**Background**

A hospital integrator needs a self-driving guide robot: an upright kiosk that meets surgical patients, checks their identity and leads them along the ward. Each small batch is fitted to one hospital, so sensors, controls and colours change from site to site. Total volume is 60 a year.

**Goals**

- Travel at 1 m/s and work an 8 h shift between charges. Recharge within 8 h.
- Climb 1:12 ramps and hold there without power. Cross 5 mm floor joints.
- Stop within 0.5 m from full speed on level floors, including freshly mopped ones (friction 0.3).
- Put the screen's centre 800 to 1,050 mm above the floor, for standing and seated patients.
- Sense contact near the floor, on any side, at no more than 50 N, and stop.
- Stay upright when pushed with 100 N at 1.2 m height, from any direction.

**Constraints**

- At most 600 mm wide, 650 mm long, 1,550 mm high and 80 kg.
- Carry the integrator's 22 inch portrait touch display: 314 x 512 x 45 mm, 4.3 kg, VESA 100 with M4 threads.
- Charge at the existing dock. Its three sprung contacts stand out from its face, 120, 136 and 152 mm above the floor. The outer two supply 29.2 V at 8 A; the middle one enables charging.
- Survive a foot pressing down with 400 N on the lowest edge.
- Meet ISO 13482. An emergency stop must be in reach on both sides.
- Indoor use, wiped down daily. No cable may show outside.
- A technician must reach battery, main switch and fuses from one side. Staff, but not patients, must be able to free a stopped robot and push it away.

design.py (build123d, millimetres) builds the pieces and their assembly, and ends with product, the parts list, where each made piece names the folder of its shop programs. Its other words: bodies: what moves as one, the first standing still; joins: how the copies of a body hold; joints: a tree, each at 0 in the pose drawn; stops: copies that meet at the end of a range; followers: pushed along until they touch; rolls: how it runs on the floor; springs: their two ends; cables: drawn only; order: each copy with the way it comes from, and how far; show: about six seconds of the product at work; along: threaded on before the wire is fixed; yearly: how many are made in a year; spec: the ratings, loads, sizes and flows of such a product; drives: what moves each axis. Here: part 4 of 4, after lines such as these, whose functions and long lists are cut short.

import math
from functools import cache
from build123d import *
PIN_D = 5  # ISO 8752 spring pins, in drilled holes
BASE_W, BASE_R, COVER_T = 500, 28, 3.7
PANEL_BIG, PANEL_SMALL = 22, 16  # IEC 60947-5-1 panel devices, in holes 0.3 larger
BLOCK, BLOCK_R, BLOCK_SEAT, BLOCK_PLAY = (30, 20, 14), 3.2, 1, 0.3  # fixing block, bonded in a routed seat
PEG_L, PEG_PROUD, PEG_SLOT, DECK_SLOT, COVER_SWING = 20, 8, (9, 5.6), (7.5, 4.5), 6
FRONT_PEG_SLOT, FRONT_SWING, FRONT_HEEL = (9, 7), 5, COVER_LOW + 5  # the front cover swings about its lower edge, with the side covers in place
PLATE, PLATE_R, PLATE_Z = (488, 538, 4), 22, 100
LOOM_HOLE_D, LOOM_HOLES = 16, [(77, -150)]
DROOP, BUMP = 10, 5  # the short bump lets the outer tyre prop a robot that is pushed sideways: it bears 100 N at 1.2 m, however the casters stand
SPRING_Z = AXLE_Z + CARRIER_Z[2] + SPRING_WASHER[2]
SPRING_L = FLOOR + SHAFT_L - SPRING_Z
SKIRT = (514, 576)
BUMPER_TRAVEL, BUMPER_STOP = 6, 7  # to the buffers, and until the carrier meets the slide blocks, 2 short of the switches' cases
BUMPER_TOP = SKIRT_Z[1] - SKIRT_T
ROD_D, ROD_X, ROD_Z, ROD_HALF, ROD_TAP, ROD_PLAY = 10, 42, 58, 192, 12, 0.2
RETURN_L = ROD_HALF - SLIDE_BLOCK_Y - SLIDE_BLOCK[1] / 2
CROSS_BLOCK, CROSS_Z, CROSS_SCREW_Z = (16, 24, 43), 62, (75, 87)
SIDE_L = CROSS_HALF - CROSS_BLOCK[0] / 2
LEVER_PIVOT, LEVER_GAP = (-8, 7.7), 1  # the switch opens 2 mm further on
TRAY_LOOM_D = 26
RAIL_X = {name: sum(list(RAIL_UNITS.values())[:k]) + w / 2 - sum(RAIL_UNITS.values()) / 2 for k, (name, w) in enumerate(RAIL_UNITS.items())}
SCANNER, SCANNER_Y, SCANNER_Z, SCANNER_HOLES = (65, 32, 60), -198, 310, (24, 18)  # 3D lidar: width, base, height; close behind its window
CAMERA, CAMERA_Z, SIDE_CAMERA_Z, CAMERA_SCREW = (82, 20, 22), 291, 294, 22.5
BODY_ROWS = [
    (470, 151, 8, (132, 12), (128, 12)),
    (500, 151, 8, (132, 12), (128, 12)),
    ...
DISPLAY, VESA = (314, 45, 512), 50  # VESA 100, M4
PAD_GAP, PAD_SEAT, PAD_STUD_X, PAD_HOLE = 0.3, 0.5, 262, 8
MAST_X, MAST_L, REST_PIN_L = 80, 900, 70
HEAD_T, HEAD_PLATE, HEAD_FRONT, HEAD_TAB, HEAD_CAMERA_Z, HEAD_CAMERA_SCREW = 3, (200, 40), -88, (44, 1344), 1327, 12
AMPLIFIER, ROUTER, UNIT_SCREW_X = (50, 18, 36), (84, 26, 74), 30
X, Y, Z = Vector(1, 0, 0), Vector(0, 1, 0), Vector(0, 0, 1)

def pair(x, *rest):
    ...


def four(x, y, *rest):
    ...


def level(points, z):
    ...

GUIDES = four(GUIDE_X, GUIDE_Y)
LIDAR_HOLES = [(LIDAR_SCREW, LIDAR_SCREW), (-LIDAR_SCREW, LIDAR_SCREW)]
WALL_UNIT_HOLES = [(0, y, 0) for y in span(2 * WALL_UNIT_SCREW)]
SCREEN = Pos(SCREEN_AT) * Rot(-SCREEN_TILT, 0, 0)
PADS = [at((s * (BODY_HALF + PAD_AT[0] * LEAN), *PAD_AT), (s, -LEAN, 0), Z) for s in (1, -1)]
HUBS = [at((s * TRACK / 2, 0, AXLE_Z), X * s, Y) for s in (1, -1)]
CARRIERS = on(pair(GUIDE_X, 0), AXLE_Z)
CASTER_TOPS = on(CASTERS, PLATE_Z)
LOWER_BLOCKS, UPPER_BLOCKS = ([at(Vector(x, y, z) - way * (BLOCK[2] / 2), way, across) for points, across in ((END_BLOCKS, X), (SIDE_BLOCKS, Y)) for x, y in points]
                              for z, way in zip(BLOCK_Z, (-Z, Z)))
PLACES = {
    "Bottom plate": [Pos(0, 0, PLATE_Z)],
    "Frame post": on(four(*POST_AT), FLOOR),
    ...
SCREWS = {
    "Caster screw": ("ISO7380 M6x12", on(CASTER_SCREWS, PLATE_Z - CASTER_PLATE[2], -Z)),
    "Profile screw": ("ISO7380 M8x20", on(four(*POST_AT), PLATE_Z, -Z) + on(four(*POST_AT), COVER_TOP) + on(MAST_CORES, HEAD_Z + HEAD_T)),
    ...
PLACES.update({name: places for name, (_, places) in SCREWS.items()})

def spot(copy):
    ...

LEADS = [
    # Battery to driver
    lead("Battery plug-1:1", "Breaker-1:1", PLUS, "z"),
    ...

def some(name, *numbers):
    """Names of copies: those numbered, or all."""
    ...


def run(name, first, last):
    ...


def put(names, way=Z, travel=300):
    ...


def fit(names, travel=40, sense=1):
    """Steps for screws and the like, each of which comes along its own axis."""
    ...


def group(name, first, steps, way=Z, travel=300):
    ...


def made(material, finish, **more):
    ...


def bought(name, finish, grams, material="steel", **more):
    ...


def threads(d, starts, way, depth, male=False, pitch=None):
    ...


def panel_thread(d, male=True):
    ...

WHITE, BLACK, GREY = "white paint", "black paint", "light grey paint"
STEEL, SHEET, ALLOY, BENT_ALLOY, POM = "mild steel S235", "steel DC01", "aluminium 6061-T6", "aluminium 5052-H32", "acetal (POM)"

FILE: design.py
MADE = {
    "Bottom plate": made(STEEL, "dark grey paint"), "Frame post": made("aluminium 6063-T6", "aluminium"), "Deck": made(ALLOY, WHITE),
    "Pillar": made(ALLOY, "aluminium"), "End bracket": made(SHEET, GREY), "End apron": made(SHEET, GREY), "Side apron": made(SHEET, GREY),
    "Corner block": made(POM, "black plastic"), "Guide shaft": made("hardened shaft steel", "steel"), "Stop ring": made("rubber NR", "black rubber"),
    "Bump ring": made("rubber NR", "black rubber"), "Switchgear panel": made(BENT_ALLOY, "aluminium"),
    "Wheel carrier": made(ALLOY, "aluminium"), "Clamp cap": made(ALLOY, "aluminium"),
    "Wheel spring": made("spring steel", "blackened steel"), "Bridge": made(STEEL, "zinc steel"), "Skirt": made("ABS", WHITE),
    "Bumper carrier": made(ALLOY, "dark grey paint"), "Striker": made(STEEL, "zinc steel"), "Bumper rod": made("stainless steel 303", "stainless steel"),
    "Slide block": made(POM, "black plastic"), "Return spring": made("spring steel", "blackened steel"), "Side spring": made("spring steel", "blackened steel"),
    "Cross block": made(POM, "black plastic"), "Cross rod": made("stainless steel 303", "stainless steel"), "Side striker": made(STEEL, "zinc steel"),
    "Hanger": made(STEEL, "zinc steel"), "Battery stop": made(STEEL, "zinc steel"), "Battery pad": made("foam", "black rubber"),
    "Battery tray": made(SHEET, "zinc steel"), "Battery clamp": made(STEEL, "zinc steel"), "Electronics tray": made(BENT_ALLOY, "aluminium"),
    "Interface board": made("FR4", "green"), "Lidar cradle": made(SHEET, "zinc steel"),
    **dict.fromkeys(("Front cover", "Rear cover", "Left cover", "Right cover", "Shoulder", "Front shell", "Rear shell", "Side pad"), made("ABS", WHITE)),
    "Cover block": made("ABS", "white plastic"), "Pad block": made("ABS", "white plastic"), "Service cover": made(BENT_ALLOY, WHITE),
    "Port housing": made("PA12", WHITE), "Camera bezel": made("PA12", BLACK), "Corner post": made("PA12", BLACK), "Collar": made("PA12", WHITE),
    "Left ear": made("PA12", "dark grey paint"), "Right ear": made("PA12", "dark grey paint"),
    "Contact plate": made(POM, "white plastic"), "Contact strip": made("brass C360", "brass"), "Contact backplate": made(POM, "white plastic"),
    "Band window": made("acrylic", "black plastic"), "Visor": made("acrylic", "#2b2a2e plastic"), "Side band": made(BENT_ALLOY, WHITE),
    "Mast foot": made(ALLOY, "aluminium"), "Mast pillar": made("aluminium 6063-T6", "aluminium"), "Gusset": made(STEEL, "zinc steel"),
    "Rib": made(BENT_ALLOY, "aluminium"), "Chin bar": made(BENT_ALLOY, "aluminium"), "Spacer": made(ALLOY, "aluminium"), "Display mount": made(SHEET, "zinc steel"),
    "Head plate": made(BENT_ALLOY, "aluminium"), "Screen frame": made(BENT_ALLOY, BLACK), "Frame tape": made("foam", "black rubber"),
    "Brow panel": made(BENT_ALLOY, BLACK), "Chin panel": made(BENT_ALLOY, "#0e1a1a paint"),
}
HUB = "in-wheel servo motor 24 V 170 W, 170 mm, 8 N m, 200 rpm, with 4096-pulse encoder and spring-applied 5 N m brake"
CASTER, MICROSWITCH = "swivel caster 75 mm, polyurethane, 50 kg", "lever microswitch V3, normally closed, 24 V 3 A"
BOUGHT = {
    **{name: {"bought": standard} for name, (standard, _) in SCREWS.items()},
    **{name: {"bought": SCREWS[name][0], "finish": "stainless steel"} for name in ("Apron screw", "Deck screw", "Hatch screw", "Spacer screw")},
    "Cover screw": {"bought": SCREWS["Cover screw"][0], "finish": WHITE},
    **dict.fromkeys(("Caster nut", "Mast nut"), {"bought": "CLINCH M6"}),
    **dict.fromkeys(("Block insert", "Bezel insert", "Post insert", "Pad insert"), {"bought": "INSERT M4x6"}),
    "Apron nut": {"bought": "CLINCH M3"}, **dict.fromkeys(("Tray nut", "Rail nut", "Rib nut"), {"bought": "CLINCH M4"}), "Striker nut": {"bought": "CLINCH M5"},
    "Standoff": {"bought": "STANDOFF M3x10"}, "Dowel": {"bought": "ISO2338 6x12"},
    "Panel stud": {"bought": "STUD M5x12", "finish": BLACK}, "Speaker stud": {"bought": "STUD M3x10", "finish": BLACK}, "Speaker nut": {"bought": "ISO4032 M3"},
    "Slot nut": bought("slot nut M6 for slot 8, with spring ball", "zinc steel", 10, threads=threads(6, [(0, 0, -0.4)], -Z, 7)),
    "Cover peg": bought(f"spring pin ISO 8752 {PIN_D} x {PEG_L}", "blackened steel", 2), "Rest pin": bought(f"spring pin ISO 8752 {PIN_D} x {REST_PIN_L}", "blackened steel", 7),
    "Guide bush": bought("sealed linear ball bushing LM16LUU, 16 x 28 x 70", "steel", 145),
    "Spring washer": bought("washer ISO 7089 M16", "zinc steel", 11), "Shaft washer": bought("large washer ISO 7093 M6", "zinc steel", 3),
    "Glide": bought("snap-in glide button 12 mm", "white plastic", 0.4, POM),
    "Pad stud": bought("ball stud 6 mm, M4 x 5", "zinc steel", 2, threads=threads(4, [(0, 0, 0)], -Z, 5, True)),
    "Pad grommet": bought(f"ball stud grommet for an {PAD_HOLE} mm hole", "black rubber", 0.3, "rubber"),
    **{name: bought(f"snap grommet for a {d} mm hole", "black rubber", 2, "rubber") for name, d in (("Tray grommet", TRAY_LOOM_D), ("Plate grommet", LOOM_HOLE_D))},
    "Hub axle": bought(HUB, "steel", 150), "Hub stator": bought(HUB, "copper", 1250), "Hub brake": bought(HUB, "blackened steel", 330),
    "Hub encoder": bought(HUB, "green", 25, "FR4"), "Hub bearing inner": bought(HUB, "steel", 13), "Hub bearing outer": bought(HUB, "steel", 26),
    "Hub rotor": bought(HUB, BLACK, 900, "aluminium"), "Hub cover": bought(HUB, BLACK, 200, "aluminium"), "Tyre": bought(HUB, "dark grey rubber", 370, "rubber"),
    "Caster plate": bought(CASTER, "zinc steel", 190), "Caster fork": bought(CASTER, "zinc steel", 180), "Caster wheel": bought(CASTER, "grey rubber", 110, "TPU"),
    "Bumper switch": bought(MICROSWITCH, "black plastic", 7, "PBT-GF30"), "Switch lever": bought(MICROSWITCH, "steel", 0.5, "stainless steel 304"),
    "Buffer": bought("rubber buffer 15 x 24 with M4 stud", "black rubber", 8, "rubber", threads=threads(4, [(0, 0, 0)], -Z, 10, True)),
    "Battery": bought("LiFePO4 battery 25.6 V 40 Ah, 40 A, with handle, protection board, thermistor and CAN", "#27457a plastic", 9000, "ABS"),
    "Battery plug": bought("two-pole battery plug 50 A", "#3a55b0 plastic", 35, "PC"),
    "Rail": bought("mounting rail EN 60715 35 x 7.5, 300 long", "zinc steel", 105),
    "Converter 19 V": bought("DC converter 24 V to 19 V 100 W, rail mounted", "grey plastic", 240, "PC"),
    "Converter 12 V": bought("DC converter 24 V to 12 V 60 W, rail mounted", "grey plastic", 220, "PC"),
    "Breaker": bought("DC circuit breaker and main switch 32 A, rocker, panel mounted", "black plastic", 90, "PA6", threads=threads(3, WALL_UNIT_HOLES, -Z, 8)),
    "Load relay": bought("power relay 24 V 16 A, rail mounted", "blue plastic", 80, "PA6"),
    "Terminal block": bought("two-pole distribution terminal block 40 A, panel mounted, with six blade fuses, keyed plugs and a diode in the charge socket's way", "grey plastic", 130, "PA6",
                             threads=threads(3, WALL_UNIT_HOLES, -Z, 8)),
    "Contactor": bought("DC contactor 24 V 32 A with mirror contact", "dark grey plastic", 230, "PA6"),
    "Safety relay": bought("programmable safety controller 24 V 8 W, 45 mm base unit and 22.5 mm two-axis speed monitor, 101 high, 120 deep", "yellow plastic", 355, "PA6"),
    "Precharge relay": bought("precharge relay 24 V with a 10 ohm pulse resistor, rail mounted", "blue plastic", 70, "PA6"),
    "Charge relay": bought("charge relay 10 A, its 24 V coil fed by the dock", "blue plastic", 70, "PA6"),
    "Navigation computer": bought("fanless computer 19 V 25 W", "dark grey paint", 900, "aluminium"),
    "Kiosk computer": bought("fanless computer 19 V 15 W", "dark grey paint", 800, "aluminium"),
    "Motor driver": bought("two-channel servo driver 24 V, 15 A a channel, 30 A peak, with separate logic supply, two-channel STO, encoder outputs and CAN", BLACK, 430, "aluminium"),
    "Router": bought("dual-band router 12 V 4 W", "dark grey plastic", 160, "ABS", threads=threads(3, pair(UNIT_SCREW_X, 0, 0), Y, 7)),
    "Fan": bought("fan 60 x 20, 24 V 1.5 W", "black plastic", 50, "PBT-GF30"),
    "3D lidar": bought("3D lidar 12 V 6.5 W", "dark grey paint", 265, "aluminium", threads=threads(3, four(*SCANNER_HOLES, 0), Z, 8)),
    "2D lidar": bought("2D area lidar 24 V 3.6 W, 270 degrees, 50 x 50 x 70, with switched fields, three outputs, a fault output and USB", "black plastic", 130, "PC", threads=threads(3, level(LIDAR_HOLES, 0), Z, 8)),
    "Depth camera": bought("stereo depth camera 5 V 2 W, USB", "#1c1d21 paint", 70, "aluminium", threads=threads(3, pair(CAMERA_SCREW, 0, -CAMERA[2]), Z, 6)),
    "Floor sensor": bought("infrared floor sensor 5 V 0.2 W, RS485", "black plastic", 15, "ABS"),
    "Range sensor": bought("ultrasonic range sensor 5 V 0.1 W, RS485", "black plastic", 22, "ABS"),
    "Sonar pair": bought("ultrasonic sensor, two 16 mm transducers in rubber sleeves, 5 V 0.1 W, RS485", "black rubber", 18, "rubber"),
    "Stop button": bought("emergency stop button 22 mm, two normally closed contacts, 24 V 3 A", "#c0281e plastic", 40, "PA6", threads=panel_thread(PANEL_BIG)),
    "Push button": bought("push button 16 mm, 24 V 2 A", "grey plastic", 14, "PA6", threads=panel_thread(PANEL_SMALL)),
    "Brake release": bought("key switch 22 mm, key trapped when on, two contacts, 24 V 3 A", "grey plastic", 50, "PA6", threads=panel_thread(PANEL_BIG)),
    "Charge socket": bought("charge socket 22 mm, 30 V 10 A", "grey plastic", 24, "PA6", threads=panel_thread(PANEL_BIG)),
    "Panel nut": bought("panel nut M22 x 1", "black plastic", 2, "PA6", threads=panel_thread(PANEL_BIG, False)),
    "Button nut": bought("panel nut M16 x 1", "black plastic", 1, "PA6", threads=panel_thread(PANEL_SMALL, False)),
    "Mast connector": bought("keyed circular flange connector with plug, for power, Ethernet and stop circuit, 10 A", "dark grey paint", 160, "aluminium"),
    "Display": bought("open-frame touch display 22 inch, 12 V 22 W, HDMI and USB, VESA 100", "#23262e plastic", 4300, "glass", threads=threads(4, [(x, DISPLAY[1], z) for x, z in four(VESA, VESA)], -Y, 10)),
    "Amplifier": bought("USB stereo amplifier 5 V 2 x 3 W", "black plastic", 35, "ABS", threads=threads(3, pair(UNIT_SCREW_X, 0, 0), Y, 6)),
    "Speaker": bought("loudspeaker 88 mm, 4 ohm 10 W", BLACK, 240),
    "Microphone": bought("USB microphone 5 V 0.2 W", "black plastic", 5, "ABS"),
    "Head camera": bought("USB camera 5 V 1 W, with a cone pinhole lens of 80 degrees", "black plastic", 16, "ABS", threads=threads(3, pair(HEAD_CAMERA_SCREW, 0, 0), Z, 7)),
}

SIDES = {"right": 1, "left": 2}
CORNERS = {"rear right": 1, "rear left": 2, "front right": 3, "front left": 4}
COVERS = ("Front cover-1", "Rear cover-1", "Right cover-1", "Left cover-1")
# What each cover carries: pairs of fixing blocks, range sensors, sonar pairs, port housings
COVER_PARTS = dict(zip(COVERS, [((3, 4), (1, 2), (1, 2), (1, 2)), ((1, 2), (3, 4), (3, 4), (5, 6)), ((5, 7), (5, 6), (), (3,)), ((6, 8), (7, 8), (), (4,))]))
# The striker that works each bumper switch
STRIKERS = ["Striker-1", "Striker-1", "Side striker-1", "Side striker-2", "Striker-2", "Striker-2", "Side striker-4", "Side striker-3"]


def hub_fixed(k):
    return [f"Hub {part}-{k}" for part in ("axle", "stator", "brake", "encoder")] + some("Hub bearing inner", 2 * k - 1, 2 * k)


def hub_turning(k):
    return [f"Hub rotor-{k}", f"Hub cover-{k}", f"Tyre-{k}"] + some("Hub bearing outer", 2 * k - 1, 2 * k)


def joined(names, to, how):
    return [[name, to, how] for name in names]


def paired(names, others, how):
    return [[a, b, how] for a, b in zip(names, others)]


def blocks_of(cover):
    """Its lower blocks, then its upper ones."""
    return some("Cover block", *(k + row for row in (0, len(LOWER_BLOCKS)) for k in COVER_PARTS[cover][0]))


def cover_steps(cover, more, swing=COVER_SWING, heel_z=PLATE_Z + PLATE[2] / 2):
    """A cover is leant outward, set with its pegs into the plate's slots, swung in under the deck, and screwed from above."""
    (blocks, ranges, sonars, ports), name = COVER_PARTS[cover], cover[:-2].lower()
    inward, along = Plane(spot(cover)).y_dir, Plane(spot(cover)).x_dir
    steps = put(blocks_of(cover), inward, 40) + fit(some("Cover peg", *blocks), 25) + fit(some("Block insert", *blocks), 10)
    steps += put(some("Range sensor", *ranges), inward, 40)
    if sonars:
        steps += fit(some("Sonar pair", *sonars), 40, -1)
    steps += put(some("Port housing", *ports), inward, 40) + fit(some("Floor sensor", *ports)) + fit(some("Sensor screw", *ports))
    heel = spot(cover) * Pos(0, COVER_T - BLOCK_SEAT + BLOCK[1], heel_z)
    return [{"group": name, "steps": [{"put": [cover]}, *steps, *more]},
            {"put": [f"@{name}"], "turn": {"at": heel.position, "axis": along, "angle": swing},
             "path": [(Z * 12).rotate(Axis((0, 0, 0), along), swing), -inward * 150]}]


def panel_steps(k, lower):
    return fit(some("Push button", k) + [lower], 60) + fit(some("Panel nut", k + 2) + some("Button nut", k), 50)


ORDER = [
    {"put": ["Bottom plate-1"]}, *fit(some("Caster nut")), *fit(some("Plate grommet")), *put(some("2D lidar"), Z, 80), *fit(run("Lidar screw", 1, 8)),
    *[step for k in CORNERS.values() for step in put([f"Caster {part}-{k}" for part in ("plate", "fork", "wheel")], -Z, 60)], *fit(some("Caster screw")),
    *put(some("Guide shaft")), *fit(some("Shaft washer")), *fit(run("Shaft screw", 1, 4)), *put(some("Stop ring"), Z, 150), *put(some("Bump ring"), -Z, 30),
    *[step for side, k in SIDES.items() for step in group(f"{side} carrier", some("Wheel carrier", k), fit(some("Guide bush", k, k + 2), 80), Z, 170)],
    *put(some("Spring washer"), Z, 100), *put(some("Wheel spring"), Z, 100), *put(some("Bridge"), Z, 150), *fit(some("Bridge screw")), *fit(run("Shaft screw", 5, 8)),
    *[step for k in SIDES.values() for step in put(hub_fixed(k) + hub_turning(k), -Z, 200)], *put(some("Clamp cap"), -Z, 80), *fit(some("Clamp screw")),
    *[step for k in (1, 2) for step in group(f"end bracket {k}", some("End bracket", k), fit(run("Apron nut", 8 * k - 7, 8 * k), 10), -Z, 100)],
    *put(some("Side apron"), -Z, 100), *fit(run("Bracket screw", 1, 12)),
    *[step for switch in zip(some("Bumper switch"), some("Switch lever")) for step in put(list(switch), -Z, 60)], *fit(some("Switch screw")),
    *group("bumper slide", ["Slide block-1"], [
        *fit(["Buffer-1"]), *put(some("Bumper rod"), -Y, 420), *put(["Slide block-2"], -Y, 80), *fit(["Buffer-2"]), *fit(some("Return spring")),
        *put(["Striker-1"], Y, 40), *put(["Striker-2"], -Y, 40), *fit(run("Rod screw", 1, 4)),
        *put(["Cross block-1"], Y, 40), *put(["Cross block-2"], -Y, 40), *fit(some("Cross screw")), *put(some("Cross rod"), X, 130), *fit(some("Side spring"), 60),
        *[step for k, way in enumerate((X, -X, X, -X), 1) for step in group(f"side striker {k}", some("Side striker", k), fit(some("Striker nut", 2 * k - 1, 2 * k), 10), way, 40)],
        *fit(run("Rod screw", 5, 8))], -Z, 100), *fit(some("Slide screw")), *put(some("Battery tray"), Z, 200),
    *put(some("Corner block"), -Z, 60), *fit(some("Corner screw"), 60),
    *fit(some("End apron")), *fit(some("Apron screw")),
    *put(some("Frame post") + run("Pillar", 1, 4), Z, 150), *fit(run("Profile screw", 1, 4) + run("Pillar screw", 1, 4)),
    *group("battery clamp", ["Battery clamp-1"], fit(some("Battery pad", 1, 2), 20), Z, 150), *fit(some("Battery screw", 3, 4)), *put(some("Battery"), Y, 320),
    *group("battery stop", ["Battery stop-1"], fit(["Battery pad-3"], 20), Y, 60), *fit(some("Battery screw", 1, 2)), *put(some("Battery plug"), Z, 60),
    *[step for k in (23, 25) for step in put(some("Slot nut", k, k + 1), Z, 220)],
    *group("switchgear", ["Switchgear panel-1"], [*fit(some("Rail nut"), 10), *fit(["Rail-1"]), *fit(some("Rail screw"))], Z, 240), *fit(run("Slot screw", 23, 26)),
    *[step for name in RAIL_X if name in PLACES for copy in some(name) for step in put([copy], -Y, 20)],
    *group("electronics", ["Electronics tray-1"], [
        *fit(some("Tray nut")), *put(some("Standoff"), -Z, 30), *fit(some("Tray grommet")),
        *put(["Navigation computer-1", "Motor driver-1", "Interface board-1"], Z, 90), *fit(some("Tray screw") + some("Board screw")),
        *put(some("Fan"), Z, 90), *put(["Breaker-1", "Terminal block-1"], -Y, 60), *fit(some("Fan screw") + some("Breaker screw"))], Z, 150), *fit(run("Pillar screw", 5, 8)),
    *group("deck", ["Deck-1"], [
        *fit(some("Mast nut") + some("Dowel")), *put(run("Pillar", 5, 8), Z, 40), *fit(run("Pillar screw", 9, 12)),
        *group("3D lidar", ["Lidar cradle-1"], [*put(["3D lidar-1"], Z, 40), *fit(run("Lidar screw", 9, 12))], -Z, 80), *fit(some("Cradle screw")),
        *group("cameras", ["Camera bezel-1"], [*fit(some("Bezel insert"), 10), *fit(some("Depth camera"), 45), *fit(some("Camera screw"), 20)], -Z, 40), *fit(some("Deck screw")),
        *put(some("Band window") + some("Side band"), Z, 60), *fit(run("Bracket screw", 13, 18)),
        *[step for k in CORNERS.values() for step in group(f"corner post {k}", some("Corner post", k), fit(some("Post insert", k), 10), Z, 60)], *fit(some("Post screw"))], Z, 200),
    *fit(run("Profile screw", 5, 8)),
    # The base's four leads are drawn up through the deck and plugged before the connector is let down into its hole
    *put(["Mast connector-1"], Z, 60), *fit(run("Unit screw", 1, 4)),
    # The hatch's blocks are bonded with their screws in, which place them
    *cover_steps("Rear cover-1", [step for k in range(1, 5) for step in group(f"hatch block {k}", some("Cover block", 16 + k), fit(some("Block insert", 8 + k), 10), -Y, 40)]),
    *cover_steps("Right cover-1", panel_steps(1, "Brake release-1")), *cover_steps("Left cover-1", panel_steps(2, "Charge socket-1")),
    # The front cover goes on last, and so comes off alone to open the switchgear
    *cover_steps("Front cover-1", [*fit(["Contact plate-1"]), *fit(some("Contact strip")), *fit(["Contact backplate-1"], 40, -1), *fit(some("Contact screw") + some("Lug screw"))],
                 FRONT_SWING, FRONT_HEEL),
    *fit(some("Cover screw")), *fit(["Service cover-1"]), *fit(some("Hatch screw")),
    *group("bumper", ["Skirt-1"], put(["Bumper carrier-1"], -Z, 40), -Z, 80), *fit(some("Carrier screw")),
    *[step for k in range(1, 5) for step in group(f"hanger {k}", some("Hanger", k), fit(some("Glide", k), 10), -Z, 110)], *fit(some("Hanger screw")),
    *group("mast", ["Mast foot-1"], [
        *put(some("Mast pillar"), Z, 40), *fit(some("Foot screw")), *put(run("Slot nut", 1, 6), Z, MAST_L),
        *[step for k in (7, 9, 11, 13) for step in put(some("Slot nut", k, k + 1, k + 8, k + 9), Z, MAST_L)],
        *fit(some("Rest pin"), 80), *put(some("Gusset"), Z, 40), *fit(run("Slot screw", 1, 4))], Z, 200), *fit(some("Mast screw")),
    *put(["Shoulder-1"], Z, MAST_L), *group("neck", ["Collar-1"], put(["Microphone-1"], Z, 40), Z, MAST_L), *fit(some("Collar screw")),
    *[step for k in (1, 2) for step in group(f"front rib {k}", some("Rib", k), fit(some("Rib nut", k, k + 2), 10), -Y, 60)],
    *put(["Chin bar-1", "Display mount-1"], -Y, 60), *fit(run("Slot screw", 5, 14)),

    *group("screen", ["Display-1"], [*put(["Frame tape-1"], -Plane(SCREEN).y_dir, 20), *put(["Screen frame-1"], -Plane(SCREEN).y_dir, 60)], -Plane(SCREEN).y_dir, 100), *fit(some("Display screw")),
    *group("chin", ["Chin panel-1"], [*fit(run("Panel stud", 1, 3) + some("Speaker stud"), 20, -1), *fit(some("Speaker")), *fit(some("Speaker nut")), *put(run("Spacer", 1, 3), Y, 30)])[:1],
    {"put": ["@chin"], "path": [-Z * 28, -Y * 150]},
    *group("brow", ["Brow panel-1"], [*fit(run("Panel stud", 4, 7), 20, -1), *put(run("Spacer", 4, 7), Y, 30)], -Y, 120), *fit(run("Spacer screw", 1, 7)),
    *group("lower rear rib", ["Rib-3"], [*put(some("Spacer", 8, 9) + ["Amplifier-1"], Y, 30), *fit(some("Spacer screw", 8, 9) + some("Unit screw", 5, 6))], Y, 60),
    *group("upper rear rib", ["Rib-4"], [*put(some("Spacer", 10, 11) + ["Router-1"], Y, 30), *fit(some("Spacer screw", 10, 11) + some("Unit screw", 9, 10))], Y, 60),
    *put(["Kiosk computer-1"], Y, 60), *fit(run("Slot screw", 15, 22)),
    *group("head", ["Head plate-1"], [*fit(["Head camera-1"]), *fit(some("Unit screw", 7, 8))], Z, 60), *fit(run("Profile screw", 9, 12)),
    *group("face", ["Front shell-1"], [*fit(["Visor-1"]), *put(["Right ear-1"], X, 40), *put(["Left ear-1"], -X, 40), *fit(some("Pad grommet"))], -Y, 200), *fit(some("Shell screw")),
    *group("back", ["Rear shell-1"], [*fit(some("Stop button"), 60), *fit(some("Panel nut", 1, 2), 50)], Y, 200), *fit(run("Spacer screw", 12, 15)),
    *[step for side, k in SIDES.items() for step in group(
        f"{side} pad", some("Side pad", k), [step for name in ("Pad block", "Pad insert", "Pad stud") for step in fit(some(name, 2 * k - 1, 2 * k), 20)], Plane(PADS[k - 1]).z_dir, 60)],
]

JOINS = [
    *joined(some("Caster nut"), "Bottom plate-1", "press"), *joined(some("Mast nut") + some("Dowel"), "Deck-1", "press"),
    *joined(some("Tray nut") + some("Standoff"), "Electronics tray-1", "press"), *paired(some("Striker nut"), sorted(2 * some("Side striker")), "press"),
    *joined(run("Apron nut", 1, 8), "End bracket-1", "press"), *joined(run("Apron nut", 9, 16), "End bracket-2", "press"),
    *joined(some("Rail nut"), "Switchgear panel-1", "press"),
    *joined(some("Tray grommet"), "Electronics tray-1", "snap"), *joined(some("Plate grommet"), "Bottom plate-1", "snap"),
    *joined(some("Stop ring") + some("Bump ring"), "Bottom plate-1", "glue"), *paired(some("Glide"), some("Hanger"), "snap"),
    *paired(some("Rib nut"), some("Rib", 1, 2, 1, 2), "press"), *paired(some("Rest pin"), 4 * some("Mast pillar"), "press"),
    *paired(some("Battery pad"), ["Battery clamp-1", "Battery clamp-1", "Battery stop-1"], "glue"),
    *joined(some("Pad grommet"), "Front shell-1", "snap"), *paired(some("Pad stud"), some("Pad grommet"), "snap"),
    *paired(some("Cover peg"), some("Cover block"), "press"),
    *joined([copy for name in RAIL_X if name in PLACES for copy in some(name)], "Rail-1", "snap"),
    ["Battery plug-1", "Battery-1", "press"],  # its sprung contacts hold it, and a hand pulls it out
    *paired(some("Block insert"), run("Cover block", 9, 20), "press"), *paired(some("Post insert"), some("Corner post"), "press"),
    *paired(some("Pad insert"), some("Pad block"), "press"), *joined(some("Bezel insert"), "Camera bezel-1", "press"),
    # Blocks and housings are bonded for good; range sensors and microphone sit in a silicone bead that a knife cuts
    *[[copy, cover, "glue"] for cover in COVERS for copy in blocks_of(cover)], *joined(run("Cover block", 17, 20), "Rear cover-1", "glue"),
    *[[f"{name}-{k}", cover, how] for cover, parts in COVER_PARTS.items()
      for (name, how), numbers in zip((("Range sensor", "glue"), ("Sonar pair", "press"), ("Port housing", "glue")), parts[1:]) for k in numbers],
    *paired(some("Pad block"), some("Side pad", 1, 1, 2, 2), "glue"),
    ["Skirt-1", "Bumper carrier-1", "glue"],  # it lies on the carrier and round it, in an elastic bead
    *joined(["Visor-1", "Left ear-1", "Right ear-1"], "Front shell-1", "glue"), *joined(["Display-1", "Screen frame-1"], "Frame tape-1", "glue"),
    *joined(run("Panel stud", 1, 3) + some("Speaker stud"), "Chin panel-1", "press"), *joined(run("Panel stud", 4, 7), "Brow panel-1", "press"),
    ["Microphone-1", "Collar-1", "glue"],
]

product = {
    "name": "Hospital guide robot",
    "yearly": 60,
    "pieces": {**{name: {"folder": name.lower().replace(" ", "_"), **piece} for name, piece in MADE.items()}, **BOUGHT},
    "bodies": {
        "chassis": ["Bottom plate-1"],
        **{f"{side} carrier": [f"Wheel carrier-{k}", f"Clamp cap-{k}", *some("Guide bush", k, k + 2), *some("Spring washer", k, k + 2),
                               *run("Clamp screw", 4 * k - 3, 4 * k), *hub_fixed(k)] for side, k in SIDES.items()},
        **{f"{side} wheel": hub_turning(k) for side, k in SIDES.items()},
        **{f"{corner} fork": [f"Caster fork-{k}"] for corner, k in CORNERS.items()},
        **{f"{corner} caster": [f"Caster wheel-{k}"] for corner, k in CORNERS.items()},
        **{copy.lower().replace("-", " "): [copy] for copy in some("Switch lever")},
        "bumper slide": [*some("Bumper rod"), *some("Striker"), *run("Rod screw", 1, 4), *some("Cross block"), *some("Cross screw")],
        "bumper": ["Skirt-1", "Bumper carrier-1", *some("Side striker"), *some("Striker nut"), *some("Cross rod"), *run("Rod screw", 5, 8), *some("Carrier screw")],
    },
    "joins": JOINS,
    "joints": [
        *[{"name": f"{side} suspension", "type": "slide", "on": "chassis", "moves": f"{side} carrier", "at": CARRIERS[k - 1].position, "axis": Z, "range": [-DROOP, BUMP]} for side, k in SIDES.items()],
        *[{"name": f"{side} wheel", "type": "hinge", "on": f"{side} carrier", "moves": f"{side} wheel", "at": HUBS[k - 1].position, "axis": X} for side, k in SIDES.items()],
        *[{"name": f"{corner} swivel", "type": "hinge", "on": "chassis", "moves": f"{corner} fork", "at": CASTER_TOPS[k - 1].position, "axis": Z} for corner, k in CORNERS.items()],
        *[{"name": f"{corner} caster", "type": "hinge", "on": f"{corner} fork", "moves": f"{corner} caster", "at": spot(f"Caster wheel-{k}").position, "axis": X} for corner, k in CORNERS.items()],
        {"name": "bumper", "type": "slide", "on": "chassis", "moves": "bumper slide", "at": [0, 0, ROD_Z], "axis": Y, "range": [-BUMPER_TRAVEL, BUMPER_TRAVEL]},
        {"name": "bumper sideways", "type": "slide", "on": "bumper slide", "moves": "bumper", "at": [0, 0, CROSS_Z], "axis": X, "range": [-BUMPER_TRAVEL, BUMPER_TRAVEL]},
        *[{"name": f"switch lever {k}", "type": "hinge", "on": "chassis", "moves": f"switch lever {k}", "at": (place * Pos(LEVER_PIVOT)).position, "axis": -Z, "range": [0, 15]}
          for k, place in enumerate(PLACES["Switch lever"], 1)],
    ],
    "stops": [
        *[{"joint": f"{side} suspension", "at": end, "between": [f"{piece}-{k}", f"{ring}-{k}"]} for side, k in SIDES.items()
          for end, piece, ring in ((-DROOP, "Wheel carrier", "Stop ring"), (BUMP, "Clamp cap", "Bump ring"))],
        *[{"joint": "bumper", "at": end, "between": [f"Striker-{k}", f"Buffer-{k}"]} for k, end in ((1, -BUMPER_TRAVEL), (2, BUMPER_TRAVEL))],
        *[{"joint": "bumper sideways", "at": end, "between": [f"Side striker-{k}", "Striker-1"]} for k, end in ((1, -BUMPER_TRAVEL), (2, BUMPER_TRAVEL))],
    ],
    "springs": [
        *[{"copy": f"Wheel spring-{k + 1}", "from": ["right carrier" if x > 0 else "left carrier", [x, y, SPRING_Z]], "to": ["chassis", [x, y, SPRING_Z + SPRING_L]]} for k, (x, y) in enumerate(GUIDES)],
        *[{"copy": copy, "from": [seat, spot(copy).position], "to": [pushed, (spot(copy) * Pos(0, 0, length)).position]}
          for name, length, seat, pushed in (("Return spring", RETURN_L, "chassis", "bumper slide"), ("Side spring", SIDE_L, "bumper slide", "bumper")) for copy in some(name)],
    ],
    "followers": [{"joint": f"switch lever {k}", "between": [f"Switch lever-{k}", striker], "toward": -1} for k, striker in enumerate(STRIKERS, 1)],
    # The speed is the motors' own; the Safety relay holds the robot to 1 m/s forward, 1 rad/s on the spot and 0.1 m/s backward. Ramps are mapped, and taken at 0.5 m/s
    "drives": [{"joint": f"{side} wheel", "by": [f"Hub stator-{k}", f"Hub rotor-{k}"], "rated": 8, "peak": 20, "speed": 1200, "brake": True} for side, k in SIDES.items()],
    "rolls": {"along": [0, -1, 0], "wheels": [[f"{side} wheel", f"Tyre-{k}"] for side, k in SIDES.items()] + [[f"{corner} caster", f"Caster wheel-{k}"] for corner, k in CORNERS.items()]},
    # Rails
    #   battery, 25.6 V 40 A: Battery plug - Breaker, 32 A, the main switch in the service cover's window - Terminal block; 6 mm2; minus is bonded to the frame
    #   drives, 25.6 V 30 A peak: Terminal block - Contactor 2 - Contactor 1 - driver socket 3; 6 mm2
    #     Contactor 2 closes first, the Precharge relay fills the driver's link round Contactor 1 through 10 ohm (2.6 A, 0.2 s), and only then does Contactor 1 close
    #     a Contactor's poles lie between terminals 1 and 7, tapped at 3 and 5, and between 2 and 8; the lead for coils and mirror contacts loops through 4 and 6
    #   logic, 25.6 V, by fused ways of the Terminal block that no stop opens; 1 mm2
    #     3 A: Safety relay, with the 2D lidars, the contactors' coils and the brakes; 2 A: Interface board; 2 A: driver socket 9, for its processor and both encoders
    #   converters, 25.6 V 8 A, by a 10 A way: Load relay, which J10 opens for standby and at 5% of charge, after a warning at 15%; what is left then keeps the brake release for over an hour
    #   19 V 5 A: Converter 19 V, to the Navigation computer and, by the Mast connector, the Kiosk computer
    #   12 V 5 A: Converter 12 V, to the 3D lidar and, by the Mast connector, Display and Router
    #   5 V 1 A and 3.3 V: on the Interface board, for the sensor buses and its own chips
    #   charge, 29.2 V 8 A, by two 10 A ways of the Terminal block; neither needs the battery or the board, so both wake a pack that has cut off
    #     dock: upper and lower Contact strip - Charge relay, whose coil the dock feeds by the middle strip, so that the strips are dead off the dock
    #     by hand: Charge socket - the block's diode
    # Loads and inputs
    #   hub motors, 9 A rated and 22 A peak in each winding: Motor driver, sockets 1 and 2; each lead also carries the encoder, to the driver's input, and the brake coil
    #   brakes, 24 V 0.35 A each: fed only by a safe output of the Safety relay, through driver socket 6, so that a stop button or the main switch always closes them
    #   Motor driver: CAN from J2 at socket 5, both wheels' speeds to the Safety relay from socket 7, the stop request and both STO channels from it at socket 8
    #   Safety relay, with inputs of its own for each of these, and for the contactors' mirror contacts; its state goes to J3
    #     stop buttons, in two channels by the Mast connector, so that pulling its plug stops the robot too: STO, brakes shut, both Contactors drop; this stop, and a fault, latch until the left Push button resets them
    #     protective stops: the driver brakes at 1.7 m/s2, and STO and the brakes follow at rest or after 0.7 s; Contactors and encoders stay on, and these stops clear by themselves
    #       fields of the four 2D lidars, chosen by the wheel speeds: 480 ahead at 1 m/s, where a stop takes 400; 180 at 0.4 m/s; the corners' whole sweep when turning;
    #         none at 0.1 m/s and under, for docking. One such lidar alone is no safety scanner: ahead and behind two overlap, and the relay reads them as two channels;
    #         close to each flank the rear lidar looks alone, and the bumper backs it
    #       bumper switches, a core each for front, rear, left and right: the last guard, for what lies under the fields; a crawl away from the side that is touched stays allowed.
    #         The dock's contacts stand out further than the skirt, so docking doesn't work it
    #     Brake release, a key switch in two channels: it sets STO and opens the brakes for pushing, but not while a stop button is down, and they shut again over 0.5 m/s
    #   right Push button: standby, J5; fans: J4; battery monitor: CAN, J6; floor sensors, range sensors and sonar pairs: RS485 and 5 V, in two chains from J7 and J8
    #   depth cameras, 2D lidars and Interface board (J9): USB, and 3D lidar and, by the Mast connector, Router: Ethernet, on the Navigation computer
    # Display; Head camera, Microphone and Amplifier: USB; all on the Kiosk computer, which has Ethernet from the Router; speakers: Amplifier
    # The Interface board's plugs are alike only where their pins are: J1 JST VH 2; J2 XH 5; J4 and J10 XH 2; J6 XH 3; J7 and J8 XH 4; J3 PH 2; J5 PH 3; J9 PH 4
    # Ties and their bases, ring lugs, toothed washers and the service loops at covers, rear shell, tray and Mast connector are left out
    "cables": LEADS,
    "order": ORDER,
    "show": [
        {"move": {"roll": 500}, "seconds": 2},
        {"move": {"bumper": BUMPER_TRAVEL}, "seconds": 0.4},
        {"move": {"bumper": 0, "bumper sideways": BUMPER_TRAVEL}, "seconds": 0.4},
        {"move": {"bumper sideways": 0, **{f"{corner} swivel": 180 for corner in CORNERS}}, "seconds": 1},
        {"move": {"roll": 0}, "seconds": 2},
        {"move": {f"{side} suspension": BUMP for side in SIDES}, "seconds": 0.4},
        {"move": {f"{side} suspension": 0 for side in SIDES}, "seconds": 0.4},
    ],
    # The watts are the mean of a shift; under way with all units at work they are about 165
    "spec": {"grams": 65000, "size": [*SKIRT, BODY_ROWS[-1][0]], "volts": 25.6, "watts": 120, "run_hours": 8,
             "mates": [["Display mount-1", "VESA 100"]],
             "loads": [{"on": "Bumper carrier-1", "newtons": 400, "way": [0, 0, -1], "at": [SKIRT[0] / 2 - 12, 0, BUMPER_TOP]}]},  # a foot on the skirt
}
